To: design office
Subject: kick-off, whistling kettle

Our housewares customers want a whistling kettle for the hob, for kitchens with no room or socket for an electric one. Plan on 100,000 a year, at a factory cost of no more than €7 each, packed.

Size: it sells in the 2.5 L class, which the trade measures to the brim. It must boil 1.8 L in one go with the whistle sounding, loud enough for the next room. Empty, it weighs at most 850 g. It ships assembled, in a carton 250 mm inside each way.

Hob: gas, ceramic and induction, on a 180 mm zone of up to 2 kW. For good contact on glass, no part of the floor should stand more than 0.5 mm off the hob when cold.

Use: the hand that lifts the kettle must also open the spout, with one forefinger and at most 15 N. The spout shuts itself on release. Allow 22 mm of clear room for fingers under the grip. The handle must hold three times the brimful weight without lasting set. The lid opening is at least 70 mm, for washing. The lid must stay on when the kettle is tipped to pour, yet come off with a pull of 40 N or less. Surplus steam must leave at the spout, away from the hand.

Surroundings: whatever touches the vessel may reach 130 °C, in steam. Surfaces that touch the water must meet the food-contact rules.

We have presses, a toolroom, spinning, welding, polishing and painting lines, and a moulding shop for thermoplastics and thermosets. Regular suppliers cover castings, glass, rubber, enamelling, turned parts, wire forms and fasteners.

The designer's answer:

**Where the water stops and the steam starts**

The whistle sounds only if steam reaches it, so the spout must open above the boiling water. A gooseneck from low on the wall pours well, but water stands in it and blocks the steam. I put a short, wide spout high in the shoulder instead. Its port's lower edge is 84 mm above the hob. That leaves 2.1 L below it, out of 2.58 L to the brim. Filled to the brim it would spit boiling water, so a rounded steel tongue hangs inside, beside the neck, with its tip at the 2.1 L level. Through the open neck it shows from up to about 60° above level, where the grip begins to hide it. A mark in the wall would show only from less than 29° above level, as the neck's edge is 22 mm higher and 40 mm further in.

The base is 191 mm across, 5 mm past the 180 mm zone on each side. The shoulder is part of a sphere of radius 95.5 mm, and the spout's axis runs through its centre. A flat pressed into a sphere is a round flat, so a plain round flange fits it.

A one-piece vessel would have to be necked from 191 mm down to a 78 mm opening. I draw the body as a bell, open below, and close it with a separate base. The body is 304 stainless, which induction hardly heats, so the base is magnetic 430. A bonded aluminium sandwich would spread heat better, but the €7 aim speaks against it. The base's rim is rolled over the body's foot and laser welded, which closes the lap to the water.

The body is 0.6 mm thick and the base 1 mm. Together they weigh about 580 g of a total of 820 g. At 0.8 mm the body would gain a third, about 110 g, and break the 850 g limit.

The floor is 0.4 mm hollow, so that it stands on its outer land. Water and steam press on it with about 2.2 kPa. A plain 0.6 mm disc of 78 mm radius sags q·a⁴/(64·D) = 0.3 mm with a clamped edge, and up to four times that with a free one. Pressed rings would stiffen it and take up its growth on the hob, but they would stand 2.2 mm off the glass and break the 0.5 mm target. So I make the floor plain and 1 mm thick: it sags at most 4 × 0.3 × 0.6³ = 0.26 mm, less than the hollow, and adds about 90 g. Without rings its growth could bulge it, which a trial must show.

**One hand, one finger**

The closed spout cap reaches about 120 mm ahead of the axis. A handle behind the vessel would end at 95 + 22 + 27 = 144 mm behind it, 264 mm in all. That fits the carton only cornerwise, and the full kettle's 3.4 kg would hang some 130 mm ahead of the hand. A swinging bail lies against hot steel, and any release would have to work across its pivots. So the handle is a fixed arch over the lid, and the kettle measures 216 by 191 by 209 mm. From the lid knob's dome to the grip's belly there are about 26 mm.

The cap must swing 58° to clear the stream. One lever from grip to spout would need the same 58° at the finger, or 39 mm of travel at 39 mm radius. I use two levers. The trigger turns 17°, about 12 mm at its tip, and its nose pushes a short heel on the cap, which turns 3.4 times as far.

A torsion spring of 0.9 mm wire, with five turns of 9 mm mean diameter, gives about 42 N·mm per radian. With 30° of preload it holds 22 N·mm, which is 0.53 N at the spout's axis, 41 mm from the pin. The cap's weight brings that to about 0.63 N. Fully open, 64 N·mm × 3.4 / 39 mm = 5.6 N at the trigger's tip. With friction I estimate 7.5 N.

Handle, trigger, cap and knob are moulded phenolic. Polypropylene is cheaper, but softens near 100 °C under load. Phenolic bears 150 °C. It is brittle, so the pivots are slip-fit rivets, flared by a punch that runs to a stop. The handle's mould parts on the middle plane and has four slides. That asks for draft, and for corings that keep the walls thin enough to cure. The groove under the grip gets a glued cover.

Three times the brimful weight is 3 × 3.4 kg × 9.81 = 100 N. With the hand 15 mm behind the axis, the front foot carries about 43 N and the rear 57 N. Each foot is screwed with an M3 to a 1.5 mm stainless bracket: a pressed saddle on the spout and an angle on a flat in the shoulder. Both are laser welded. The front saddle has two 6 mm seams with a 0.32 mm throat, so 43 N / 3.8 mm² = 11 MPa on average. Peeling raises this, to an estimated 70 MPa. Slots in the feet take up 0.7 mm each way.

**Two ways out for the steam**

Boiling at 2 kW makes 0.9 g/s of steam. The whistle has two 4 mm holes, 6 mm apart, one in a plate on the spout's lip and one in a dome above it. They pass the steam of roughly 0.7 kW at 1.35 kPa. The cap's spring handles the rest: 0.63 N over the lip's 468 mm² is 1.35 kPa, and there the cap lifts as a relief valve. The plate seats metal on metal, with no rubber to buy or to age. It rocks on two pips in the cap, so that it lies flat although the pin may be out of place.

The lid must hold at a higher pressure. A hinged lid has no room to swing under the arch, and a bayonet can be left unlocked. I choose a push-in lid with a wire spring of three lobes, which bear below the neck's throat on a 20° flare. Tipped, 100 mm of water pushes on the lid with 5.6 N. In 1.2 mm wire with 21° of preload, each lobe would press with an estimated 3.9 N. Without friction the three would hold just 11.7 × tan 20° = 4.3 N, and a wet lid could fall off. So I take 1.4 mm wire with 23° of preload, which gives (1.4 / 1.2)⁴ × 23 / 21 = 2.03 times the force, or 7.9 N each. Without friction they hold 23.7 × tan 20° = 8.6 N. With a friction of 0.2 on the flare and in the pan's slots, tan(20° + 11.3°) = 0.61, so they hold 23.7 × 0.61 / (1 - 0.2 × 0.61) = 16.5 N. With its own weight, the lid then lifts at about 3 kPa. A food-safe PTFE coating keeps the lobes from galling. To come off the lid rises 20 mm and passes out sideways under the arch.

**Making it**

At this volume the sheet pieces are pressed in dies. The springs are wire forms, and the lid's comes coated. The pins are cold headed, and screws and washers are bought.

The spout and the fill tongue are welded to the body while the bottom is open, then the brackets, then the base. The vessel is leak tested, passivated, masked and painted outside. The handle with its cover goes on next, with both screws. Then come the trigger and its pin. The cap, already holding whistle and spring, follows with the second pin. The spring is squeezed into the lid's pan, and the lid is hemmed over the pan's flange and painted. Collar and knob are fixed by one screw from below, and the lid is pushed in.

**Check against the memo**

- 2.5 L class: met, 2.58 L to the brim.
- Boiling 1.8 L: met, 2.1 L. The class size can't be boiled, so box and leaflet give 2.1 L as the most.
- Loudness: to be tested.
- Carton: met, 216 by 191 by 209 mm.
- Mass: 820 g as drawn. The 30 g to spare is 5% of body and base, so the sheets' thickness tolerance must be reckoned in before release.
- Hob types, 180 mm zone, 2 kW: the magnetic base suits all three; heating, bulging of the floor and steam relief are to be tested.
- Floor within 0.5 mm: the floor is plain and its hollow is 0.4 mm as drawn. Whether pressing and welding keep within the other 0.1 mm isn't shown; the first welded bases must be gauged.
- Opening by forefinger, 15 N: to be tested. I estimate 7.5 N at the tip and 12 N if the finger sits 25 mm from the pin.
- Self-closing: met, the spring is preloaded when shut.
- Finger room of 22 mm: met, about 26 mm.
- Handle strength: to be tested, above all the short front seams.
- Opening of 70 mm: met, 78 mm.
- Lid stays on when tipped: to be tested. I estimate that the lobes hold 16.5 N, or 8.6 N without friction, against about 6 N from the water and the lid's own weight.
- Lid pull of 40 N: to be tested over years' worth of openings. At the coating's friction of 0.2, the lobes and the lid's weight take 16.5 + 0.6 = 17 N, and a little more at the throat. Where the coating wears through, I estimate 2 × 12 = 24 N wet, but 2 × 32 = 64 N dry, which would miss. On degreased steel that galls, a straight pull could take 2 × 130 = 260 N; a twist frees it.
- Surplus steam at the spout, away from the hand: both to be tested. The cap lifts at 1.35 kPa, the lid at about 3 kPa, or at 9.2 N / 5700 mm² = 1.6 kPa without friction. With lobes of half the force that would be 4.9 N / 5700 mm² = 0.86 kPa, before the cap.
- 130 °C: met by the phenolic; the paint is to be tested.
- Food contact: the inside is bare, passivated stainless, but for the lobes' coating; to be tested.
- €7: not costed; pieces, labour and packing must be added up before release. The single-sheet base and the seats without rubber serve it.

**Still open**

Besides the sums for mass and cost, two trials hold up the release of the model that follows:

- the plain floor must boil without bulging
- the lid's pull must stay within 40 N as the lobes' coating wears; if it wears through, the lobes need a tougher coating

design.py (build123d, millimetres) builds the pieces and their assembly, and ends with product, the parts list, where each made piece names the folder of its shop programs. Its other words: bodies: what moves as one, the first standing still; joins: how the copies of a body hold; joints: a tree, each at 0 in the pose drawn; after: joints that move first; holds_by: the pair that keeps a setting, or hand, or load; loose: taken away before the rest moves; flexible: thin and springy; stops: copies that meet at the end of a range; followers: pushed along until they touch; springs: their two ends; order: each copy with the way it comes from, and how far; show: about six seconds of the product at work; set: formed after fitting; slack: loose by nature, but captive; carries: the load of its use; yearly: how many are made in a year; spec: the ratings, loads, sizes and flows of such a product; turn: leaves its place by turning.

FILE: design.py
"""Stovetop whistling kettle: a drawn stainless vessel, a phenolic arch handle, and a trigger that lifts the whistle cap.

Its nominal size is 2.5 L, by the brim. For boiling it is filled to the lower edge of the spout's port, 2.1 L, so that steam reaches the whistle.
"""

from functools import cache
from math import atan, cos, pi, radians, sin, sqrt, tan

from build123d import *


# Body and base. Profiles are (radius, height).
BODY_T, BASE_T = 0.6, 1
BASE_R, BASE_CORNER = 95.4, 1.8
BASE_HOLLOW, HOLLOW_R, HOLLOW_STEP, HOLLOW_BEND = 0.4, 78, 4, 10  # inside the outer land, on which it stands; deeper than the floor sags
BEAD_Z, BEAD_BEND, BEAD_ANGLE, BEAD_LAP = 3.7, 1, 45, 0.8  # the rolled seam
RIM_PLAY = 0.2  # between foot and rim, until the rim is rolled
SHOULDER_R, SHOULDER_Z, SHOULDER_END = 95.5, 35, 26  # a sphere on the axis, down to that angle above its centre
HIP_R, HIP_ARC, WALL_R, WALL_ARC = 50, 19.5, 400, 6
SEAT_Z, SEAT_BLEND = 116, 20
THROAT_R, THROAT_DEPTH, THROAT_BEND, NECK_BEND = 39.2, 6, 2, 1.5
NECK_LEAD, NECK_FLARE, FLARE_L = 12, 20, 3  # a cone leads the lid's spring in; the flare below the throat is steep enough to draw the wet lid onto its seat, and doesn't lock dry
NECK_CURL, NECK_CURL_R = 135, 1.3  # turns the cut edge away from the hand
TONGUE_T, TONGUE_W, TONGUE_ROUND, TONGUE_L, TONGUE_TIP = 0.8, 9, 4, 28, 84  # the fill tongue ends level with the lower edge of the spout's port
TONGUE_FOOT, TONGUE_BEND, TONGUE_TURN = (44, 7), 1.5, 103  # its foot lies under the shoulder, from that angle above its centre and over so many degrees

# Spout and whistle. Heights run along the spout's axis from the mouth; the axis meets the shoulder's centre.
SPOUT_ANGLE, SPOUT_REACH, SPOUT_L = 40, 135, 41.5
MOUTH_R, SPOUT_TAPER, FLANGE_R, FLANGE_H, SPOUT_BEND = 13.5, 2.5, 18, 1.5, 0.6
SPOUT_T, MOUTH_D, PORT_D = 0.6, 24, 29
WHISTLE_T, WHISTLE_R, WHISTLE_HOLE = 0.4, 15, 4  # passes the steam of 0.7 kW; at 1.35 kPa the cap lifts as a relief valve
PLATE_TOP, PLATE_DISH, NOZZLE_R, NOZZLE_Z, PLATE_BEND = 6, 5.5, 3, 4, 1.2
DOME_R, DOME_WALL, DOME_TOP, DOME_BEND = 8.5, 6.8, 10.8, 1
BEAD_OUT, BEAD_FROM = 1.1, 4  # both walls are swelled over the ring's land, from inside the plate's open hollow
RING_R, RING_TOP_R, RING_SKIRT, RING_BROW, RING_TOP, RING_ROUND, RING_LIP, RING_UNDER = 20, 15.5, 1.8, 7.5, 11.5, 2, 0.8, 1  # top and underside are cones
RING_PLAY, SKIRT_R = 0.3, 16
PIP_H, PIP_R, PIP_Y, WHISTLE_ROCK = 0.5, 2.5, 11.5, 1.8  # the whistle rocks on two pips, and so lies flat on the mouth with the pin 1.2 off its place

# Lid and knob. Heights run from the lid's seat.
LID_R, LID_TOP, LID_FLAT, LID_BRIM, LID_CROWN, LID_BLENDS = 45, 11.3, 7, 0.7, 95, (5, 1)
LID_T, LID_LAP = 0.5, 1.5
PAN_T, PAN_R, PAN_DEPTH, PAN_BENDS, PAN_SLOT = 0.4, 39, 14, (2, 3, 1), (9.5, 1.6)
PAN_LEAD, PAN_LEAD_H, PAN_HOLE = 30, 4, 64  # a taper finds the neck; the floor is open, to drain and to be washed
LID_WIRE_D, LOBES, LOBE_R, LOBE_ARC, LOBE_TAIL, LOBE_SEAT, BOW_PRELOAD = 1.4, 3, 6, 90, 4, 1.9, 23
LID_LIFT = 20  # clear of the neck
COLLAR_T, COLLAR_H, COLLAR_R, COLLAR_FOOT, COLLAR_KNEE, COLLAR_BENDS = 0.4, 9, 8, 6.5, 4.5, (1.2, 12)
KNOB_R, KNOB_H, KNOB_RIM, KNOB_UNDER = 14, 17.5, 7.5, 16
KNOB_LIFT = COLLAR_H + 0.1  # the knob's spigot bears on the collar's floor
SPIGOT_R, KNOB_PILOT, KNOB_PILOT_DEPTH, SCREW_CLEAR, WASHER_T = (7, 5), 3.8, 19, 4.5, 0.8  # with its draft the pilot is 3.7 in the middle of the thread

# Handle. Each row: a point (x, z) on its back, one on its belly, the width, and how full back and belly are (2 is an ellipse).
HANDLE_ROWS = [
    ((-80, 98), (-55.5, 98), 28, 2.4, 3),
    ((-82.5, 111), (-58.5, 111), 27, 2.4, 3),
    ((-83.5, 124), (-61.5, 124), 24, 2.6, 3.5),
    ((-83, 137), (-65, 137), 21.5, 3, 4),
    ((-83.5, 151), (-67.5, 151), 20.5, 4, 5),
    ((-85, 165), (-68.5, 163), 20.5, 3.5, 5),
    ((-80, 179), (-66, 173), 20.5, 3, 5),
    ((-70.5, 191), (-60, 181.5), 20.5, 2.8, 5),
    ((-57, 201), (-50, 188), 20.5, 2.8, 5),
    ((-40, 206.5), (-37, 191.5), 20.5, 2.8, 5),
    ((-20, 208.5), (-20, 192), 21, 2.8, 4),
    ((0, 207.5), (-3, 185), 22, 2.6, 3.2),
    ((20, 204.5), (14, 178), 23, 2.5, 2.6),
    ((39.5, 198.5), (31, 173), 23, 2.5, 2.4),
    ((58.5, 188.5), (48, 169.5), 22, 2.5, 2.4),
    ((75, 176), (63, 163.5), 20.5, 2.5, 2.4),
    ((87.5, 161.5), (75, 155), 19, 2.5, 2.5),
    ((94.5, 147), (82, 145), 18.5, 2.5, 2.5),
    ((96.5, 131), (80, 135.5), 19, 2.5, 2.5),
    ((93, 117), (75, 126), 20, 2.6, 2.6),
    ((86.5, 103.5), (68, 116), 22, 2.8, 2.8),
    ((78.5, 91.5), (60.5, 108), 24, 3, 3),
    ((71.5, 83), (54, 102), 25.5, 3, 3),
]
STEP = [(-66.3, 137), (-58, 137), (-58, 155), (-68.6, 155)]  # cut from the back of the front leg, above its foot
GROOVE, GROOVE_W = [(18, 199.5), (38, 194.5), (56, 185), (70, 173.5), (77, 163)], 4  # floor of the coring under the grip
REBATE_START, REBATE, COVER_W, GLUE_GAP = 17, [(15, 182), (32, 177), (49, 173.5), (65, 167), (79, 157)], 7, 0.05  # the seat of the cover that closes it
LEG_CORE = [(2.5, 30), (10.5, 39)]  # floor of the coring in the rear leg, from its bracket
SADDLE_EDGE, FOOT_GAP, FOOT_LIFT, SOLE_SLOPE = 9.5, 0.05, 2.4, 3  # the paint fills the gap under the feet
NOTCH = [(12.5, -40), (23, -40.5), (15, -37.5)]  # in the front foot's sole, across and along the spout
DRAFT, CORE_DRAFT = 1, 0.6

# Levers. Their outlines are (x, z) from their own pins.
TRIGGER_PIN, CAP_PIN = (-55.5, 0, 187.5), (-77, 0, 153.5)
PIN_D, PIN_L, PIN_HEAD_D, PIN_HEAD_H, PIN_HOLLOW = 2.9, 20, 3.7, 0.8, (2.1, 2)  # hollow-ended rivets, which slip in and so strain no phenolic; the head is on the far side
PIN_HOLE, PIVOT_HOLE, PIN_BOSS_D, PIN_BOSS_W = 3, 3.1, 6.5, 21
LEVER_W, CHANNEL_W = 12, 12.6
TRIGGER_SWING, CAP_SWING = 17, 65  # the trigger opens the cap 58; a hand can push it on to its stop
FINGER = [(-13.3, -21.5), (-4.7, -11.9), (11, -5.2), (38, -9.7)]
TRIGGER_BACK, LEVER_ROUND, LEVER_EDGE = [(32.8, 21.3), (19, 20.3)], 1.5, 1.2  # the back shows through the handle
NOSE, NOSE_R, TRIGGER_WAIST = (-22, -24), 2, (-12, 0.5)
ROOF = [(-26.5, -22.5), (-24.5, -16), (-22, -10), (-13, 2), (0, 10.5), (0, 14.5)]  # its end face stops the trigger
SLOT_END = [(35.5, 18), (33, 22.5)]
WINDOW_FLOOR, SILL_X = -11, 5.5
ARM_TOP, ARM_UNDER, ARM_W, ARM_BLEND = [(-21.5, -19), (-15, -11), (-3, -1)], [(-16, -21), (-11.5, -15.5), (0, -4.5)], 11, 2
HUB_R, HEEL_FACE, HEEL_BACK, HEEL_H, HEEL_ROUND, HEEL_STOP = 5, 2, 4.6, 11, 1, 8.5  # the heel stands 0.5 off the trigger's nose, so that the cap seats
GUSSET = [(-4.2, 2), (-8.5, -5.3), (-4.5, -8.2), (2.3, -4.2)]  # from the hub to the arm
WIRE_D, COIL_R, COIL_TURNS, COIL_PITCH, SPRING_LEG, SPRING_PRELOAD, SPRING_Y, ARBOR_D = 0.9, 4.5, 5, 0.95, 8.5, 30, 0.8, 7.3

# Brackets, each laser welded along the edges of its foot; the middle of the foot is the origin
BRACKET_T, THREAD_D = 1.5, 3  # M3
WELD_LEG = 0.45  # of the fillet seams
FRONT_SPOT, SADDLE_L, SADDLE_W, SADDLE_CORNER = 27, 15, 16, 4.5  # the front one is curved to the spout, so far behind the mouth
BOSS_R, BOSS_H, BOSS_SLOPE, BOSS_BEND = 3.6, 2.2, 60, 0.8  # the hollow of its tapped boss
REAR_SPOT, LAND_R, LAND_SHIFT = 47, 11, 3.3  # the rear one lies on a flat in the shoulder, so many degrees from the top
BRACKET_W, BRACKET_FOOT, BRACKET_H, BRACKET_BEND, BRACKET_CORNER, SCREW_H, THREAD_COLLAR = 14, 9, 16, 1.5, 1, 10.5, 1.2
POCKET_PLAY = WELD_LEG + FOOT_GAP  # the pockets clear the seams
POCKET_L, FOOT_WALL, FOOT_HOLE, COUNTERBORE_D, WAVE_WASHER_T = 5, 4.5, 3.4, 8.4, 0.5
RECESS_FRONT = 11
FOOT_PLAY = 0.7  # each way, in slots: the front one takes up the span between the brackets, the rear one lets its foot land

SPOUT_AT = Pos(0, 0, SHOULDER_Z) * Rot(0, SPOUT_ANGLE - 90, 0) * Pos(0, 0, SPOUT_REACH)
SPOUT_WAY, SPOUT_UP = Plane(SPOUT_AT).z_dir, Plane(SPOUT_AT).x_dir
RING_AT = Pos(CAP_PIN).inverse() * SPOUT_AT
LID_AT = Pos(0, 0, SEAT_Z)
COLLAR_AT = LID_AT * Pos(0, 0, LID_TOP)
FRONT_AT = SPOUT_AT * Pos(MOUTH_R + FRONT_SPOT * tan(radians(SPOUT_TAPER)), 0, -FRONT_SPOT) * Rot(0, 90, 0)
LAND_REACH = sqrt(SHOULDER_R**2 - LAND_R**2)
LAND_AT = Pos(0, 0, SHOULDER_Z) * Rot(0, REAR_SPOT, 0) * Pos(0, 0, LAND_REACH) * Rot(0, 0, 180)
REAR_AT = LAND_AT * Pos(LAND_SHIFT, 0, 0)
# The handle goes on square to the spout. The front screw draws it down that way, and the rear upright leans to match.
REAR_LEAN = REAR_SPOT - SPOUT_ANGLE
HEEL_X = -BRACKET_FOOT / 2 - BRACKET_BEND - BRACKET_T
REAR_POST = REAR_AT * Pos(HEEL_X, 0, 0) * Rot(0, REAR_LEAN, 0)
FRONT_SCREW = FRONT_AT * Pos(0, 0, BOSS_H + BRACKET_T + FOOT_WALL)
REAR_SCREW = REAR_POST * Pos(-FOOT_WALL, 0, SCREW_H) * Rot(0, -90, 0)
BEAD_SLOPE = BEAD_OUT / (DOME_WALL - BEAD_FROM)


def way(angle, length=1):
    return Vector(length * cos(radians(angle)), length * sin(radians(angle)))


THROAT = Vector(THROAT_R, SEAT_Z - THROAT_DEPTH)
LOBE = THROAT + way(NECK_FLARE - 90, LOBE_SEAT) - way(NECK_FLARE, LID_WIRE_D / 2)  # the middle of the wire where it bears on the flare
GRIP_PULL, GRIP_REACH = 270 - SPOUT_ANGLE, 185
COVER_SEAT = [Vector(GROOVE[0]) + way(GRIP_PULL - DRAFT, REBATE_START), *REBATE]
LOBE_STEP = 360 / LOBES
BOW_ARC = LOBE_STEP - LOBE_ARC
BOW_R = LOBE_R + (LOBE.X - LOBE_R) * sin(radians(LOBE_STEP / 2)) / sin(radians(BOW_ARC / 2))
WIRE_WAY = way(90 - LOBE_ARC / 2)
WIRE_START = Vector(LOBE.X - LOBE_R, 0) + way(-LOBE_ARC / 2, LOBE_R) - WIRE_WAY * LOBE_TAIL
PAN_SLOT_Z = LOBE.Y - SEAT_Z + (PAN_SLOT[1] - LID_WIRE_D) / 2  # the wire pulls on the slots' lower edges


def rounded(edges, *corners):
    """The edges as one line, rounded at each (point, radius)."""
    line = Wire(edges)
    for point, radius in corners:
        line = line.fillet_2d(radius, [line.vertices().sort_by_distance(point)[0]])
    return line


def shell(line, t):
    """Sheet metal turned about Z: the line is one of its faces, and the metal lies on its left (t > 0) or right."""
    with BuildPart() as sheet:
        with BuildSketch(Plane.XZ):
            add(Face(line.offset_2d(abs(t), side=Side.LEFT if t > 0 else Side.RIGHT)))
        revolve(axis=Axis.Z)
    return sheet.part


def pierced(line, t, hole_d):
    with BuildPart() as sheet:
        add(shell(line, t))
        Cylinder(hole_d / 2, 400, mode=Mode.SUBTRACT)
    return sheet.part


def body_line(depth=None):
    """The outside, from the neck to the flared foot; depth: of the neck as drawn, with a floor, before its end is flared and curled."""
    neck = [(0, SEAT_Z - depth), (THROAT_R, SEAT_Z - depth)] if depth else [THROAT + way(NECK_FLARE - 90, FLARE_L)]
    lip, foot_r = (THROAT_R + THROAT_DEPTH * tan(radians(NECK_LEAD)), SEAT_Z), BASE_R - BASE_T
    brow = (sqrt(SHOULDER_R**2 - (SEAT_Z - SHOULDER_Z) ** 2), SEAT_Z)
    with BuildLine() as line:
        if not depth:
            CenterArc(neck[0] + way(NECK_FLARE, NECK_CURL_R), NECK_CURL_R, 180 + NECK_FLARE + NECK_CURL, -NECK_CURL)
        Polyline(*neck, THROAT, lip, brow)
        shoulder = RadiusArc(brow, Vector(0, SHOULDER_Z) + way(SHOULDER_END, SHOULDER_R), SHOULDER_R)
        hip = JernArc(shoulder @ 1, shoulder % 1, HIP_R, -HIP_ARC)
        wall = JernArc(hip @ 1, hip % 1, WALL_R, -WALL_ARC)
        flare = IntersectingLine(wall @ 1, wall % 1, Edge.make_line((foot_r, BEAD_Z), Vector(foot_r, BEAD_Z) + way(90 + BEAD_ANGLE, 5))) @ 1
        Polyline(flare, (foot_r, BEAD_Z), (foot_r, BASE_CORNER))
    return rounded(line.edges(), *((point, NECK_BEND) for point in (*neck[1:], lip)), (THROAT, THROAT_BEND), (brow, SEAT_BLEND), (flare, BODY_T), ((foot_r, BEAD_Z), BEAD_BEND))


def base_line(rim=None):
    """The inside; rim: the height of the upright rim before it is rolled."""
    r = BASE_R - BASE_T + (RIM_PLAY if rim else 0)
    floor = [(0, BASE_T + BASE_HOLLOW), (HOLLOW_R - HOLLOW_STEP, BASE_T + BASE_HOLLOW), (HOLLOW_R, BASE_T), (r, BASE_T)]
    bends = [HOLLOW_BEND] * 2 + [BASE_CORNER - BASE_T]
    if rim:
        return Wire(FilletPolyline(*floor, (r, rim), radius=bends).edges())
    lap = way(90 + BEAD_ANGLE, BEAD_LAP + BEAD_BEND * tan(radians(BEAD_ANGLE / 2)))
    return Wire(FilletPolyline(*floor, (r, BEAD_Z), Vector(r, BEAD_Z) + lap, radius=[*bends, BEAD_BEND]).edges())


def spout_line():
    """The outside, from the end, which is punched out, to the turned-down edge of the flange."""
    root_z, outer = FLANGE_H - SPOUT_L, SPOUT_BEND + SPOUT_T
    root = (MOUTH_R - root_z * tan(radians(SPOUT_TAPER)), root_z)
    return Wire(FilletPolyline((0, 0), (MOUTH_R, 0), root, (FLANGE_R, root_z), (FLANGE_R, -SPOUT_L), radius=[outer, SPOUT_BEND, outer]).edges())


def plate_line(rise=None):
    """The underside: a nozzle, a wall that nests in the dome, and the flange that seats on the spout; rise: how much higher it is before it is swelled."""
    r, knee, top = DOME_R - 2 * WHISTLE_T, BEAD_FROM + 2 * WHISTLE_T * tan(atan(BEAD_SLOPE) / 2), PLATE_TOP + (rise or 0)
    wall, bends = ([(r, top)], [2 * WHISTLE_T]) if rise else ([(r + BEAD_SLOPE * (top - knee), top), (r, knee)], [WHISTLE_T, DOME_BEND + 2 * WHISTLE_T])
    return Wire(FilletPolyline((0, NOZZLE_Z), (NOZZLE_R, NOZZLE_Z), (PLATE_DISH, top), *wall, (r, 0), (WHISTLE_R, 0), radius=[PLATE_BEND, PLATE_BEND, *bends, PLATE_BEND]).edges())


def dome_line(rise=None):
    """The outside, whose skirt stands on the plate's root; rise: how much higher its straight wall is before it is swelled."""
    wall = [(DOME_R, DOME_WALL + rise)] if rise else [(DOME_R + BEAD_OUT, DOME_WALL), (DOME_R, BEAD_FROM)]
    with BuildLine() as line:
        crown = Line((0, DOME_TOP), (NOZZLE_R, DOME_TOP))
        TangentArc(crown @ 1, wall[0], tangent=(1, 0))
        Polyline(*wall, (DOME_R, PLATE_BEND))
    return rounded(line.edges(), *((point, DOME_BEND) for point in wall))


def lid_line(rim=None):
    """The outside; rim: how far the upright rim hangs down before it is hemmed."""
    curl = LID_T + PAN_T / 2
    brim = (LID_R - curl - LID_BRIM, 2 * curl)
    with BuildLine() as line:
        Line((0, LID_TOP), (LID_FLAT, LID_TOP))
        RadiusArc((LID_FLAT, LID_TOP), brim, LID_CROWN)
        Line(brim, (LID_R - curl, 2 * curl))
        turn = JernArc((LID_R - curl, 2 * curl), (1, 0), curl, -90 if rim else -180)
        Line(turn @ 1, (LID_R, -rim) if rim else turn @ 1 - Vector(LID_LAP, 0))
    return rounded(line.edges(), *zip(((LID_FLAT, LID_TOP), brim), LID_BLENDS))


def pan_line():
    """The outside; its wall centres the lid in the neck's throat."""
    lead = [(PAN_R - PAN_LEAD_H * tan(radians(PAN_LEAD)), -PAN_DEPTH), (PAN_R, PAN_LEAD_H - PAN_DEPTH)]
    return Wire(FilletPolyline((0, -PAN_DEPTH), *lead, (PAN_R, LID_T), (LID_R - LID_T - PAN_T / 2, LID_T), radius=PAN_BENDS).edges())


def collar_line():
    return Wire(FilletPolyline((0, 0), (COLLAR_FOOT, 0), (COLLAR_R, COLLAR_KNEE), (COLLAR_R, COLLAR_H), radius=COLLAR_BENDS).edges())


def body_shell(line, t):
    """Like shell, with flat seats pressed in the shoulder for the spout and the rear bracket."""
    with BuildPart() as body:
        add(shell(line, t))
        for seat, reach in ((Plane(SPOUT_AT).offset(-SPOUT_L), SPOUT_REACH - SPOUT_L), (Plane(LAND_AT), LAND_REACH)):
            split(bisect_by=seat, keep=Keep.BOTTOM)
            with Locations(seat):
                Cone(*(sqrt((SHOULDER_R - BODY_T / 2) ** 2 - (reach - depth) ** 2) for depth in (BODY_T, 0)), BODY_T, align=(Align.CENTER, Align.CENTER, Align.MAX))
    return body.part


def make_body(depth=None):
    with BuildPart() as body:
        add(body_shell(body_line(depth), -BODY_T))
        with Locations(SPOUT_AT):
            Cylinder(PORT_D / 2, SPOUT_REACH, mode=Mode.SUBTRACT)
    return body.part


def make_fill_tongue():
    """A bent strip whose foot fits the shoulder from inside, and whose rounded tip shows how far to fill."""
    with BuildPart() as tongue:
        with BuildSketch(Plane.XZ):
            with BuildLine():
                ends = []
                for depth in (0, TONGUE_T):
                    foot = CenterArc(Vector(0, SHOULDER_Z), SHOULDER_R - BODY_T - depth, *TONGUE_FOOT)
                    bend = JernArc(foot @ 1, foot % 1, TONGUE_BEND + TONGUE_T - depth, TONGUE_TURN)
                    leg = Line(bend @ 1, bend @ 1 + (bend % 1) * TONGUE_L)
                    ends.append((foot @ 0, leg @ 1))
                for pair in zip(*ends):
                    Line(*pair)
            make_face()
        revolve(axis=Axis.Z)
        with BuildSketch(Plane.YZ):
            with Locations((0, TONGUE_TIP)):
                RectangleRounded(TONGUE_W, 40, TONGUE_ROUND, align=(Align.CENTER, Align.MIN))
        extrude(amount=BASE_R, mode=Mode.INTERSECT)
    return tongue.part


def make_base():
    return shell(base_line(), -BASE_T)


def make_spout():
    return pierced(spout_line(), -SPOUT_T, MOUTH_D)


def make_whistle_plate():
    return pierced(plate_line(), WHISTLE_T, WHISTLE_HOLE)


def make_whistle_dome():
    return pierced(dome_line(), -WHISTLE_T, WHISTLE_HOLE)


def make_lid():
    return pierced(lid_line(), -LID_T, SCREW_CLEAR)


def make_lid_pan():
    cup = pierced(pan_line(), PAN_T, PAN_HOLE)
    with BuildPart() as pan:
        add(cup)
        with BuildSketch(*(Plane.YZ.rotated((0, 0, k * LOBE_STEP)) for k in range(LOBES))):
            with Locations((0, PAN_SLOT_Z)):
                SlotOverall(*PAN_SLOT)
        extrude(amount=LID_R, mode=Mode.SUBTRACT)
    return pan.part

def make_lid_spring():
    """An open ring of lobes and bows. The lobes reach through the pan's slots, whose ends stop them when the lid is off."""
    with BuildPart() as spring:
        with BuildLine() as path:
            end = Line(WIRE_START, WIRE_START + WIRE_WAY * LOBE_TAIL)
            for radius, angle in ([(LOBE_R, LOBE_ARC), (BOW_R, BOW_ARC)] * LOBES)[:-1]:
                end = JernArc(end @ 1, end % 1, radius, angle)
            Line(end @ 1, end @ 1 + (end % 1) * LOBE_TAIL)
        with BuildSketch(Plane(WIRE_START, z_dir=WIRE_WAY)):
            Circle(LID_WIRE_D / 2)
        sweep(path=path.wire())
    return spring.part


def make_collar():
    return pierced(collar_line(), COLLAR_T, SCREW_CLEAR)


def make_knob():
    spigot_z = COLLAR_T - KNOB_LIFT
    with BuildPart() as knob:
        with BuildSketch(Plane.XZ):
            with BuildLine():
                Polyline((COLLAR_R, 0), (SPIGOT_R[0], 0), (SPIGOT_R[1], spigot_z), (0, spigot_z), (0, KNOB_H))
                TangentArc((0, KNOB_H), (KNOB_R, KNOB_RIM), tangent=(1, 0))
                RadiusArc((KNOB_R, KNOB_RIM), (COLLAR_R, 0), KNOB_UNDER)
            make_face()
        revolve(axis=Axis.Z)
        with BuildSketch(Plane.XY.offset(spigot_z)):
            Circle(KNOB_PILOT / 2)
        extrude(amount=KNOB_PILOT_DEPTH, taper=CORE_DRAFT, mode=Mode.SUBTRACT)
    return knob.part


def spout_cone(t, front, back):
    """The spout's outside, grown by t, between two distances behind the mouth."""
    with BuildPart() as cone:
        with Locations((0, 0, -front)):
            Cone(*(MOUTH_R + t + z * tan(radians(SPOUT_TAPER)) for z in (back, front)), back - front, rotation=(0, 0, 180), align=(Align.CENTER, Align.CENTER, Align.MAX))
    return cone.part

def bracket_form(t):
    """What lies under the front bracket's inner face (t = 0) or its outer one: the spout and a boss."""
    top_r, top, depth = BOSS_R + t * tan(radians(BOSS_SLOPE / 2)), BOSS_H + t, 2 * BOSS_H
    with BuildPart() as form:
        add(FRONT_AT.inverse() * SPOUT_AT * spout_cone(t, FRONT_SPOT - SADDLE_L, FRONT_SPOT + SADDLE_L))
        with Locations((0, 0, top)):
            Cone(top_r + depth / tan(radians(BOSS_SLOPE)), top_r, depth, align=(Align.CENTER, Align.CENTER, Align.MAX))
        fillet(form.edges().filter_by(GeomType.BSPLINE), BOSS_BEND + BRACKET_T - t)
        fillet(form.faces().filter_by(Plane.XY).sort_by(Axis.Z)[-1].edges(), BOSS_BEND + t)
    return form.part


def make_front_bracket():
    """A saddle that lies on the spout all round a tapped boss."""
    outer, inner = bracket_form(BRACKET_T), bracket_form(0)
    with BuildPart() as saddle:
        with BuildSketch():
            RectangleRounded(SADDLE_L, SADDLE_W, SADDLE_CORNER)
            Circle(THREAD_D / 2, mode=Mode.SUBTRACT)
        extrude(amount=SADDLE_W / 2, both=True)
        add(outer, mode=Mode.INTERSECT)
        add(inner, mode=Mode.SUBTRACT)
    return saddle.part


def make_rear_bracket():
    """A flat foot, and an upright with a drawn and tapped collar."""
    post = Pos(HEEL_X, 0, 0) * Rot(0, REAR_LEAN, 0)
    with BuildPart() as strip:
        with BuildSketch(Plane.XZ):
            with BuildLine(mode=Mode.PRIVATE) as line:
                FilletPolyline(Vector(HEEL_X, 0) + way(90 - REAR_LEAN, BRACKET_H), (HEEL_X, 0), (BRACKET_FOOT / 2, 0), radius=BRACKET_BEND + BRACKET_T)
            add(Face(line.wire().offset_2d(BRACKET_T, side=Side.LEFT)))
        extrude(amount=BRACKET_W / 2, both=True)
        fillet([e for e in strip.edges() if abs(e.length - BRACKET_T) < 0.01 and (e.center().X > 0 or e.center().Z > SCREW_H)], BRACKET_CORNER)
        with Locations(post * Pos(0, 0, SCREW_H) * Rot(0, 90, 0)):
            Cylinder((THREAD_D + BRACKET_T) / 2, BRACKET_T + THREAD_COLLAR, align=(Align.CENTER, Align.CENTER, Align.MIN))
            Cylinder(THREAD_D / 2, 2 * (BRACKET_T + THREAD_COLLAR), mode=Mode.SUBTRACT)
    return strip.part


def section(back, belly, width, full_back, full_belly):
    """A rounded section across the handle; both halves lean in from the parting plane."""
    back, belly = Vector(back[0], 0, back[1]), Vector(belly[0], 0, belly[1])
    middle, half, edges = (back + belly) / 2, (back - belly) / 2, []
    lean = tan(radians(2 * DRAFT))
    for side in (1, -1):
        points = []
        for k in range(13):
            c, s = cos(k * pi / 12), abs(sin(k * pi / 12))
            n = full_back if c > 0 else full_belly
            reach = (abs(c) ** n + s**n) ** (-1 / n)
            points.append(middle + half * (c * reach * (1 - lean * s * reach * width / 2 / half.length)) + Vector(0, side * s * reach * width / 2, 0))
        edges.append(Edge.make_spline(points, [(Vector(0, w * side, 0) - half.normalized() * lean) * (points[1] - points[0]).length for w in (1, -1)], parameters=list(range(13)), scale=False))
    return Wire(edges)


def drafted(outline, width, edge):
    """A plate about the XZ plane, drafted to both sides, with rounded edges."""
    with BuildPart() as plate:
        extrude(outline, amount=width / 2, taper=DRAFT)
        fillet(plate.edges().group_by(Axis.Z)[-1], edge)
        mirror(about=Plane.XY)
    return Rot(90, 0, 0) * plate.part


@cache
def arch():
    """The handle's outer form, before its feet are fitted and its channel is cored."""
    with BuildPart() as form:
        add(Solid.make_loft([section(*row) for row in HANDLE_ROWS]))
        with BuildSketch(Plane.XZ):
            with Locations(TRIGGER_PIN[::2]):
                Circle(PIN_BOSS_D / 2)
        extrude(amount=PIN_BOSS_W / 2, both=True, taper=DRAFT)
        for plane, outline in ((Plane.XZ, STEP), (Plane(SPOUT_AT * Rot(90, 0, 0)), NOTCH)):
            with BuildSketch(plane):
                Polygon(*outline, align=None)
            extrude(amount=PIN_L, both=True, taper=-DRAFT, mode=Mode.SUBTRACT)
    return form.part


def slot(outline, pin, angle, width, start):
    """A core with that outline about a pin, which widens toward angle from start on."""
    with BuildPart() as core:
        with BuildSketch(Plane.XZ):
            with Locations(pin[::2]):
                Polygon(*outline, align=None)
        extrude(amount=width, both=True)
        with BuildSketch(Plane(Vector(pin), (0, 1, 0), (cos(radians(angle)), 0, sin(radians(angle)))).offset(start)):
            Rectangle(width, 400)
        extrude(amount=150, taper=-CORE_DRAFT, mode=Mode.INTERSECT)
    return core.part


def channel(reach=60):
    """The room for the trigger's tail under the roof, open toward the inside of the arch."""
    ends = [Vector(ROOF[-1]) + way(-SPOUT_ANGLE, reach), Vector(ROOF[0]) + way(-DRAFT - SPOUT_ANGLE, reach)]
    return slot([*ROOF, *ends][::-1], TRIGGER_PIN, -SPOUT_ANGLE, CHANNEL_W, -12)


def trigger_slot(reach=60):
    """The room for the trigger's rear end, right through the handle."""
    front, out = Vector(ROOF[-1]), 180 - SPOUT_ANGLE
    outline = [front + way(out + DRAFT, reach), front, front + way(-SPOUT_ANGLE, reach), Vector(SLOT_END[0]) + way(-DRAFT - SPOUT_ANGLE, 45), *SLOT_END, Vector(SLOT_END[1]) + way(out - DRAFT, reach + 20)]
    return slot(outline, TRIGGER_PIN, out, CHANNEL_W - 0.4, -65)


def under_grip(floor, reach=60):
    """The outline of a core that comes up to that floor from below the grip."""
    return [Vector(floor[0]) + way(GRIP_PULL - DRAFT, reach), Vector(floor[-1]) + way(GRIP_PULL + DRAFT, reach), *floor[::-1]]


def groove():
    """The coring that keeps the grip's walls thin enough to cure, and the rebate for its cover."""
    return slot(under_grip(GROOVE), (0, 0, 0), GRIP_PULL, GROOVE_W, -GRIP_REACH) + slot(under_grip(COVER_SEAT), (0, 0, 0), GRIP_PULL, COVER_W, -GRIP_REACH)


def leg_core():
    """The coring in the rear leg, from the bracket's upright."""
    (x0, _), (x1, depth) = LEG_CORE
    lean = depth * tan(radians(CORE_DRAFT))
    return slot([(x0 - lean, -5), (x1 + lean, -5), *LEG_CORE[::-1]], (0, 0, 0), -90, GROOVE_W, -depth)


def window(reach=35):
    """The room for the cap's hub, open to the front, with a sill at the back for the spring."""
    sill, top = -COIL_R - WIRE_D / 2, Vector(TRIGGER_PIN[::2]) + Vector(ROOF[0]) - Vector(CAP_PIN[::2])
    rear = top + way(-DRAFT - SPOUT_ANGLE, (top.Y - sill) / sin(radians(DRAFT + SPOUT_ANGLE)))
    floor = Vector(-HUB_R - SILL_X, WINDOW_FLOOR)
    outline = [floor + way(180 + DRAFT - SPOUT_ANGLE, reach), floor, (SILL_X, WINDOW_FLOOR), (SILL_X, sill), rear, top + way(180 - DRAFT - SPOUT_ANGLE, reach)]
    return slot(outline, CAP_PIN, 180 - SPOUT_ANGLE, CHANNEL_W, -15)


def front_pocket():
    """The room for the front bracket, whose boss bears on its ceiling, and the screw's slot."""
    with BuildPart() as room:
        with BuildSketch(Plane.XY.offset(BOSS_H + BRACKET_T)):
            RectangleRounded(SADDLE_L + 2 * FOOT_PLAY, SADDLE_W + 2 * POCKET_PLAY, SADDLE_CORNER + POCKET_PLAY)
        extrude(amount=-12, taper=-CORE_DRAFT)
        with BuildSketch(Plane.XY.offset(BOSS_H + BRACKET_T)):
            SlotCenterToCenter(2 * FOOT_PLAY, FOOT_HOLE)
        extrude(amount=FOOT_WALL)
    return room.part


def screw_recess(reach=14):
    """The seat of the front screw, in its frame; it is open to the back of the leg, and cores the foot."""
    return slot([(-RECESS_FRONT, 0), (reach, 0), (reach, reach), (-COUNTERBORE_D / 2, reach)], (0, 0, 0), 0, COUNTERBORE_D, -RECESS_FRONT)


def rear_pocket():
    """The room for the rear bracket, from its upright, which the screw draws onto the first wall."""
    foot_l, foot_h, top = BRACKET_FOOT + BRACKET_BEND + BRACKET_T + POCKET_PLAY, 2 * BRACKET_T + POCKET_PLAY, BRACKET_H + 2 * POCKET_PLAY
    with BuildPart() as room:
        for length, height in ((POCKET_L, top), (foot_l, foot_h)):
            with BuildSketch(Plane.XY.offset(height)):
                with Locations((length / 2, 0)):
                    Rectangle(length, BRACKET_W + 2 * POCKET_PLAY)
            extrude(amount=-height - 5, taper=-CORE_DRAFT)
    return room.part


def screw_hole(reach=25):
    """Counterbore and slot for the rear screw, in its frame."""
    with BuildPart() as hole:
        for width, depth in ((COUNTERBORE_D, reach), (FOOT_HOLE, -FOOT_WALL - 0.5)):
            with BuildSketch():
                SlotCenterToCenter(2 * FOOT_PLAY, width)
            extrude(amount=depth, taper=-CORE_DRAFT if depth > 0 else 0)
    return hole.part


def saddle():
    """What the front foot leaves free over the spout and its flange, in the spout's frame."""
    sole, top = -SPOUT_L + FOOT_LIFT, (SPOUT_AT.inverse() * FRONT_SCREW).position.X
    with BuildPart() as room:
        with BuildSketch(Plane.XZ):
            Polygon((-30, -55), (top, -55), (top, sole - (top - SADDLE_EDGE) * tan(radians(SOLE_SLOPE))), (SADDLE_EDGE, sole), (SADDLE_EDGE, -5), (-30, -5), align=None)
        extrude(amount=20, both=True)
        add(spout_cone(FOOT_GAP, 5, 55))
    return room.part


def shoulder():
    """What the rear foot leaves free over the body."""
    with BuildPart() as room:
        with Locations(LAND_AT * Pos(0, 0, -LAND_REACH)):
            Sphere(SHOULDER_R + FOOT_GAP, rotation=(90, 0, 0))
        with Locations(REAR_POST):
            Box(46, 28, 260, mode=Mode.INTERSECT)
    return room.part


def pin_holes():
    """Countersunk at both ends, for the rivet's head and its flare."""
    head, end = PIN_HEAD_D / 2, PIN_L / 2
    with BuildPart() as hole:
        with BuildSketch(Plane.XY):
            half = [(PIN_HOLE / 2, end - PIN_HEAD_H * (PIN_HEAD_D - PIN_HOLE) / (PIN_HEAD_D - PIN_D)), (head, end), (head, PIN_L), (0, PIN_L)]
            Polygon(*half, *((r, -y) for r, y in half[::-1]), align=None)
        revolve(axis=Axis.Y)
    return [Pos(pin) * hole.part for pin in (TRIGGER_PIN, CAP_PIN)]


@cache
def make_handle():
    cores = [SPOUT_AT * saddle(), shoulder(), REAR_POST * leg_core(), channel(), trigger_slot(), window(), groove(), *pin_holes()]
    cores += [FRONT_AT * front_pocket(), FRONT_SCREW * screw_recess(), REAR_POST * rear_pocket(), REAR_SCREW * screw_hole()]
    with BuildPart() as handle:
        add(arch())
        for core in cores:
            add(core, mode=Mode.SUBTRACT)
    return handle.part


def make_grip_cover():
    """It lies in the rebate, flush with the belly of the grip; the draft of its back leaves room for the glue."""
    with BuildPart() as cover:
        with BuildSketch(Plane.XZ):
            Polygon(*under_grip(COVER_SEAT), align=None)
        extrude(amount=COVER_W, both=True, taper=DRAFT)
        add(slot(under_grip(COVER_SEAT), (0, 0, 0), GRIP_PULL, COVER_W - 2 * GLUE_GAP, -GRIP_REACH), mode=Mode.INTERSECT)
        add(arch(), mode=Mode.INTERSECT)
        add(trigger_slot(), mode=Mode.SUBTRACT)
    return cover.part


def make_trigger():
    stop = [Vector(0, z).rotate(Axis.Z, -TRIGGER_SWING) for z in (ROOF[-2][1] - 1, ROOF[-1][1])]
    nose = Vector(NOSE)
    with BuildSketch() as outline:
        with BuildLine():
            hollow = ThreePointArc(*FINGER[:3])
            TangentArc(FINGER[2], FINGER[3], tangent=hollow % 1)
            RadiusArc(FINGER[3], TRIGGER_BACK[0], -Vector(FINGER[3]).length)
            ThreePointArc(*TRIGGER_BACK, stop[1])
            Polyline(stop[1], stop[0], TRIGGER_WAIST, ROOF[2], ROOF[1], (nose.X - NOSE_R, ROOF[1][1] - 2), nose - Vector(NOSE_R, 0))
            CenterArc(nose, NOSE_R, 180, 180)
            Polyline(nose + Vector(NOSE_R, 0), (nose.X + NOSE_R, FINGER[0][1]), FINGER[0])
        make_face()
        fillet([outline.vertices().sort_by_distance(p)[0] for p in (FINGER[0], FINGER[3], TRIGGER_BACK[0])], LEVER_ROUND)
    with BuildPart() as trigger:
        add(drafted(outline.sketch, LEVER_W, LEVER_EDGE))
        with BuildSketch(Plane.XZ):
            Circle(PIVOT_HOLE / 2)
        extrude(amount=LEVER_W, both=True, taper=-CORE_DRAFT, mode=Mode.SUBTRACT)
    return trigger.part


def ring_bore(reach=2):
    """The room for the whistle, in the spout's frame: a skirt over the mouth, a ledge with two pips, a land and a flare for the bead."""
    ledge, r, low, high = WHISTLE_T + PIP_H, DOME_R + RING_PLAY, -RING_SKIRT - reach, RING_TOP + reach
    mouth = r + BEAD_OUT + (RING_TOP - DOME_WALL) * tan(radians(DRAFT))
    with BuildPart() as room:
        with BuildSketch(Plane.XZ):
            Polygon((0, low), (SKIRT_R, low), (SKIRT_R, -RING_SKIRT), (WHISTLE_R + 2 * RING_PLAY, ledge), (r + WHISTLE_T, ledge), (r, ledge + WHISTLE_T),
                    (r, BEAD_FROM), (r + BEAD_OUT, DOME_WALL), (mouth, RING_TOP), (mouth, high), (0, high), align=None)
        revolve(axis=Axis.Z)
        with Locations(*((0, y, WHISTLE_T + PIP_R) for y in (-PIP_Y, PIP_Y))):
            Sphere(PIP_R, mode=Mode.SUBTRACT)
    return room.part


def cap_form():
    """The cap before its bore is cored."""
    with BuildPart(mode=Mode.PRIVATE) as ring:
        with BuildSketch(Plane.XZ) as profile:
            brow = (RING_TOP_R, RING_BROW)
            Polygon((0, -RING_SKIRT - RING_UNDER), (RING_R, -RING_SKIRT), brow, (0, RING_TOP), align=None)
            fillet(profile.vertices().sort_by_distance(brow)[0], RING_ROUND)
            fillet(profile.vertices().sort_by(Axis.X)[-1], RING_LIP)
        revolve(axis=Axis.Z)
    with BuildSketch() as arm:
        with BuildLine():
            ThreePointArc(*ARM_UNDER)
            Line(ARM_UNDER[2], ARM_TOP[2])
            ThreePointArc(*ARM_TOP[::-1])
            Line(ARM_TOP[0], ARM_UNDER[0])
        make_face()
        fillet(arm.vertices(), LEVER_ROUND)
    with BuildPart() as cap:
        add(drafted(arm.sketch, ARM_W, LEVER_EDGE))
        add(RING_AT * Rot(0, 0, 180) * ring.part)
        fillet(cap.edges(Select.NEW), ARM_BLEND)
        # The far half of the root is cut back to a ledge for the spring's leg.
        with BuildSketch(Plane.XZ):
            with Locations((0, -COIL_R - WIRE_D / 2)):
                Rectangle(30, 15, align=(Align.CENTER, Align.MIN))
        extrude(amount=-LEVER_W, taper=-DRAFT, mode=Mode.SUBTRACT)
        with BuildSketch(Plane.XZ) as hub:
            back = way(CAP_SWING - 90, COIL_R + WIRE_D / 2)  # the heel's back lands on the handle's sill
            Polygon((HEEL_FACE, 0), back, back + way(CAP_SWING, HEEL_STOP), (HEEL_BACK, HEEL_H), (HEEL_FACE, HEEL_H), align=None)
            fillet(hub.vertices().group_by(Axis.Y)[-1], HEEL_ROUND)
            Polygon(*GUSSET, align=None)
            Circle(HUB_R)
        extrude(amount=LEVER_W / 2, taper=DRAFT)
        with BuildSketch(Plane.XZ):
            Circle(ARBOR_D / 2)
        extrude(amount=-LEVER_W / 2, taper=DRAFT)
        with BuildSketch(Plane.XZ):
            Circle(PIVOT_HOLE / 2)
        extrude(amount=LEVER_W, both=True, taper=-CORE_DRAFT, mode=Mode.SUBTRACT)
    return cap.part


def make_cap():
    with BuildPart() as cap:
        add(cap_form())
        add(RING_AT * ring_bore(), mode=Mode.SUBTRACT)
    return cap.part


def make_spring():
    """Coiled about Z from its leg on the cap to its leg on the handle."""
    with BuildPart() as spring:
        with BuildLine() as path:
            coil = Helix(COIL_PITCH, COIL_PITCH * COIL_TURNS, COIL_R, lefthand=True)
            Line(coil @ 0 - (coil % 0) * SPRING_LEG, coil @ 0)
            Line(coil @ 1, coil @ 1 + (coil % 1) * SPRING_LEG)
        with BuildSketch(Plane(coil @ 0 - (coil % 0) * SPRING_LEG, z_dir=coil % 0)):
            Circle(WIRE_D / 2)
        sweep(path=path.wire(), is_frenet=True)
    return spring.part


def pan_screw(d, length, head_d, head_h, point):
    """A bought pan head screw with a cross recess."""
    with BuildPart() as screw:
        with BuildSketch(Plane.XZ):
            Polygon((0, -length), (d / 2 - point[0], -length), (d / 2, point[1] - length), (d / 2, 0), (head_d / 2, 0), (head_d / 2, 0.45 * head_h), (0.31 * head_d, head_h), (0, head_h), align=None)
        revolve(axis=Axis.Z)
        with BuildSketch(Plane.XY.offset(head_h)):
            Rectangle(d, 1)
            Rectangle(1, d)
        extrude(amount=-0.6 * head_h, mode=Mode.SUBTRACT)
    return screw.part


def make_handle_screw():
    return pan_screw(THREAD_D, 8, 5.6, 2.4, (0.35, 0.36))


def make_knob_screw():
    return pan_screw(4.2, 16, 8, 3.5, (1.7, 3.4))


def washer(bore, d, t):
    with BuildPart() as ring:
        with BuildSketch():
            Circle(d / 2)
            Circle(bore / 2, mode=Mode.SUBTRACT)
        extrude(amount=t)
    return ring.part


def make_washer():
    return washer(4.3, 9, WASHER_T)


def make_wave_washer():
    """Pressed flat; it keeps the screw tight as the foot warms and settles. Its seat takes one of up to 8 across."""
    return washer(3.2, 7, WAVE_WASHER_T)


def pin_profile(flared):
    """From its countersunk head to its hollow end."""
    r, head, end, bore = PIN_D / 2, PIN_HEAD_D / 2, PIN_L / 2, PIN_HOLLOW[0] / 2
    neck, floor = end - PIN_HEAD_H, end - PIN_HOLLOW[1]
    tail = [(r, neck), (head, end), (sqrt(head**2 - r**2 + bore**2), end), (bore, neck)] if flared else [(r, end), (bore, end)]
    return [(0, -end), (head, -end), (r, -neck), *tail, (bore, floor), (0, floor)]


def make_pin(flared=True):
    with BuildPart() as pin:
        with BuildSketch(Plane.XZ):
            Polygon(*pin_profile(flared), align=None)
        revolve(axis=Axis.Z)
    return pin.part

if __name__ == "__main__":
    handle_screw, wave_washer, pin = make_handle_screw(), make_wave_washer(), make_pin()
    under_lid = COLLAR_AT * Pos(0, 0, -LID_T) * Rot(180, 0, 0)
    assembly = Compound(children=[
        Location() * make_body(),  # Body-1
        Location() * make_base(),  # Base-1
        SPOUT_AT * make_spout(),  # Spout-1
        Rot(0, 0, 90) * make_fill_tongue(),  # Fill tongue-1
        FRONT_AT * make_front_bracket(),  # Front bracket-1
        REAR_AT * make_rear_bracket(),  # Rear bracket-1
        Location() * make_handle(),  # Handle-1
        Location() * make_grip_cover(),  # Grip cover-1
        *[seat * wave_washer for seat in (FRONT_SCREW, REAR_SCREW)],  # Wave washer
        *[seat * Pos(0, 0, WAVE_WASHER_T) * handle_screw for seat in (FRONT_SCREW, REAR_SCREW)],  # Handle screw
        *[Pos(at) * Rot(90, 0, 0) * pin for at in (TRIGGER_PIN, CAP_PIN)],  # Pin
        Pos(TRIGGER_PIN) * make_trigger(),  # Trigger-1
        Pos(CAP_PIN) * make_cap(),  # Cap-1
        Pos(CAP_PIN) * Location(Plane((0, SPRING_Y, 0), (0, 0, -1), (0, 1, 0))) * make_spring(),  # Spring-1
        SPOUT_AT * make_whistle_plate(),  # Whistle plate-1
        SPOUT_AT * make_whistle_dome(),  # Whistle dome-1
        LID_AT * make_lid(),  # Lid-1
        LID_AT * make_lid_pan(),  # Lid pan-1
        Pos(0, 0, LOBE.Y) * make_lid_spring(),  # Lid spring-1
        COLLAR_AT * make_collar(),  # Collar-1
        COLLAR_AT * Pos(0, 0, KNOB_LIFT) * make_knob(),  # Knob-1
        under_lid * make_washer(),  # Washer-1
        under_lid * Pos(0, 0, WASHER_T) * make_knob_screw(),  # Knob screw-1
    ])

STEEL, BEIGE, BROWN = "stainless steel 304", "#f1efeb paint", "#a8601f paint"
product = {
    "name": "Whistling kettle, 2.5 L nominal, 2.1 L to the spout's port",
    "yearly": 100000,

    "pieces": {
        "Body": {"folder": "body", "material": STEEL, "finish": BEIGE, "inside": "stainless steel"},
        "Base": {"folder": "base", "material": "stainless steel 430", "finish": BEIGE, "inside": "stainless steel", "set": True},  # painted on its bead only, and bare on the hob
        "Spout": {"folder": "spout", "material": STEEL, "finish": "polished stainless steel"},
        "Fill tongue": {"folder": "fill_tongue", "material": STEEL, "finish": "stainless steel"},
        "Front bracket": {"folder": "front_bracket", "material": STEEL, "finish": "stainless steel"},
        "Rear bracket": {"folder": "rear_bracket", "material": STEEL, "finish": "stainless steel"},
        "Handle": {"folder": "handle", "material": "bakelite", "finish": BROWN},
        "Grip cover": {"folder": "grip_cover", "material": "bakelite", "finish": BROWN},
        "Pin": {"folder": "pin", "material": STEEL, "finish": "stainless steel", "set": True},
        "Trigger": {"folder": "trigger", "material": "bakelite", "finish": BROWN},
        "Cap": {"folder": "cap", "material": "bakelite", "finish": BROWN},
        "Spring": {"folder": "spring", "material": "stainless spring steel 301", "finish": "stainless steel", "flexible": True},
        "Whistle plate": {"folder": "whistle_plate", "material": STEEL, "finish": "stainless steel", "set": True},
        "Whistle dome": {"folder": "whistle_dome", "material": STEEL, "finish": "polished stainless steel", "set": True},
        "Lid": {"folder": "lid", "material": STEEL, "finish": BEIGE, "inside": "stainless steel", "set": True},
        "Lid pan": {"folder": "lid_pan", "material": STEEL, "finish": "stainless steel"},
        "Lid spring": {"folder": "lid_spring", "material": "stainless spring steel 301", "finish": "#4b4d50 paint", "flexible": True},  # a food-safe PTFE coating, so that the lobes can't gall
        "Collar": {"folder": "collar", "material": STEEL, "finish": "polished stainless steel"},
        "Knob": {"folder": "knob", "material": "bakelite", "finish": BROWN},
        "Handle screw": {"bought": "ISO7045 M3x8", "material": STEEL, "finish": "stainless steel"},
        "Wave washer": {"bought": "DIN137 M3", "material": "stainless spring steel 301", "finish": "stainless steel"},
        "Knob screw": {"bought": "TAPPING 4.2x16", "material": STEEL, "finish": "stainless steel"},  # with a cutting point, as phenolic needs
        "Washer": {"bought": "ISO7089 M4", "material": STEEL, "finish": "stainless steel"},
    },
    "bodies": {
        "kettle": ["Body-1"],
        "trigger": ["Trigger-1"],
        "cap": ["Cap-1"],
        "whistle": ["Whistle plate-1", "Whistle dome-1"],
        "lid": ["Lid-1", "Lid pan-1", "Lid spring-1", "Collar-1", "Knob-1", "Washer-1", "Knob screw-1"],
    },
    "joins": [
        ["Spout-1", "Body-1", "weld"],  # laser welded all round the flange
        ["Fill tongue-1", "Body-1", "weld"],  # laser fillet seams along both sides of its foot and round its end
        ["Front bracket-1", "Spout-1", "weld"],  # laser fillet seams along both straight sides of the saddle
        ["Rear bracket-1", "Body-1", "weld"],  # one laser fillet seam along both sides of the foot and round its toe
        ["Base-1", "Body-1", "crimp"],
        ["Base-1", "Body-1", "weld"],  # laser welded all round through the bead at the foot's edge, which closes the lap to the water
        ["Grip cover-1", "Handle-1", "glue"],  # epoxy; the fingers press it onto its seat
        ["Pin-1", "Handle-1", "stake"],  # flared by a punch that runs to a stop, and so doesn't squeeze the cheeks
        ["Pin-2", "Handle-1", "stake"],
        ["Whistle plate-1", "Whistle dome-1", "crimp"],  # one stroke of an expanding punch swells both walls; bead and flange keep the whistle captive in the ring
        ["Lid-1", "Lid pan-1", "crimp"],  # hemmed
    ],
    "joints": [
        {"name": "trigger", "type": "hinge", "on": "kettle", "moves": "trigger", "at": TRIGGER_PIN, "axis": [0, -1, 0], "range": [0, TRIGGER_SWING], "holds_by": "hand"},
        {"name": "cap", "type": "hinge", "on": "kettle", "moves": "cap", "at": CAP_PIN, "axis": [0, 1, 0], "range": [0, CAP_SWING]},
        {"name": "whistle", "type": "hinge", "on": "cap", "moves": "whistle", "at": SPOUT_AT.position + SPOUT_WAY * WHISTLE_T, "axis": [0, 1, 0], "range": [-WHISTLE_ROCK, WHISTLE_ROCK], "after": {"trigger": TRIGGER_SWING}, "slack": True},
        {"name": "lid", "type": "slide", "on": "kettle", "moves": "lid", "at": [0, 0, SEAT_Z], "axis": [0, 0, 1], "range": [0, LID_LIFT], "loose": True, "holds_by": ["Lid spring-1", "Body-1"]},  # the spring's lobes snap past the throat; the lid also turns in its seat, and is carried away sideways
    ],
    "stops": [
        {"joint": "trigger", "at": 0, "between": ["Trigger-1", "Handle-1"]},
        {"joint": "trigger", "at": TRIGGER_SWING, "between": ["Trigger-1", "Handle-1"]},
        {"joint": "lid", "at": 0, "between": ["Lid-1", "Body-1"]},
        {"joint": "cap", "at": 0, "between": ["Whistle plate-1", "Spout-1"]},
        {"joint": "cap", "at": CAP_SWING, "between": ["Cap-1", "Handle-1"]},
    ],
    "followers": [{"joint": "cap", "between": ["Cap-1", "Trigger-1"], "toward": -1}],
    "springs": [{"copy": "Spring-1", "from": ["kettle", Vector(CAP_PIN) + Vector(SPRING_LEG, SPRING_Y + COIL_PITCH * COIL_TURNS, -COIL_R)], "to": ["cap", Vector(CAP_PIN) + Vector(-SPRING_LEG, SPRING_Y, -COIL_R)]}],
    "order": [
        {"put": ["Body-1"]},
        {"put": ["Spout-1"], "from": SPOUT_WAY, "travel": 20},
        {"put": ["Fill tongue-1"], "from": [0, 0, -1], "travel": 120},
        {"put": ["Front bracket-1", "Rear bracket-1"], "from": SPOUT_UP, "travel": 20},
        {"put": ["Base-1"], "from": [0, 0, -1], "travel": 20},
        {"group": "handle", "steps": [{"put": ["Handle-1"]}, {"put": ["Grip cover-1"], "from": -SPOUT_UP, "travel": 15}]},
        {"put": ["@handle"], "from": SPOUT_UP, "travel": 40},
        {"put": ["Wave washer-2"], "from": -SPOUT_WAY, "travel": 30},
        {"put": ["Handle screw-2"], "from": -SPOUT_WAY, "travel": 30},
        {"put": ["Wave washer-1"], "from": SPOUT_UP, "travel": 30},
        {"put": ["Handle screw-1"], "from": SPOUT_UP, "travel": 30},
        {"group": "cap", "steps": [
            {"put": ["Cap-1"]},
            {"put": ["Whistle dome-1"], "from": SPOUT_WAY, "travel": 15},
            {"put": ["Whistle plate-1"], "from": -SPOUT_WAY, "travel": 15},
            {"put": ["Spring-1"], "from": [0, 1, 0], "travel": 15}]},
        {"put": ["Trigger-1"], "path": [[0, 0, -2], SPOUT_WAY * -50]},
        {"put": ["Pin-1"], "from": [0, 1, 0], "travel": 25},
        {"put": ["@cap"], "turn": {"at": CAP_PIN, "axis": [0, 1, 0], "angle": 45}, "from": [-1, 0, 0], "travel": 30},
        {"put": ["Pin-2"], "from": [0, 1, 0], "travel": 25},
        {"group": "lid", "steps": [
            {"put": ["Lid pan-1"]},
            {"put": ["Lid spring-1"], "from": [0, 0, 1], "travel": 15},
            {"put": ["Lid-1"], "from": [0, 0, 1], "travel": 15},
            {"put": ["Collar-1"], "from": [0, 0, 1], "travel": 15},
            {"put": ["Knob-1"], "from": [0, 0, 1], "travel": 15},
            {"put": ["Washer-1"], "from": [0, 0, -1], "travel": 25},
            {"put": ["Knob screw-1"], "from": [0, 0, -1], "travel": 45}]},
        {"put": ["@lid"], "path": [[0, 0, LID_LIFT], [0, -110, 0]]},
    ],
    "carries": [{"on": ["Base-1"], "newtons": 25}],  # the water
    "spec": {
        "size": [216, 191, 209],
        "grams": 820,
        "loads": [{"on": "Handle-1", "newtons": 100, "way": [0, 0, 1], "at": [15, 0, 190]}],
        "work": [{"drive": "trigger", "by": "finger", "out": "cap", "travel": 58}],
        "flows": [{"of": "water", "bar": 0.01, "in": SPOUT_AT.position - SPOUT_WAY * (SPOUT_L + 5), "out": SPOUT_AT.position - SPOUT_WAY * 10, "open": {"trigger": TRIGGER_SWING}, "bore": 20}],
    },
    "show": [
        {"move": {"lid": LID_LIFT}, "seconds": 0.8},
        {"move": {"lid": 0}, "seconds": 0.8},
        {"move": {"trigger": TRIGGER_SWING}, "seconds": 2},
        {"move": {"trigger": TRIGGER_SWING}, "seconds": 1},
        {"move": {"trigger": 0}, "seconds": 1.4},
    ],
}
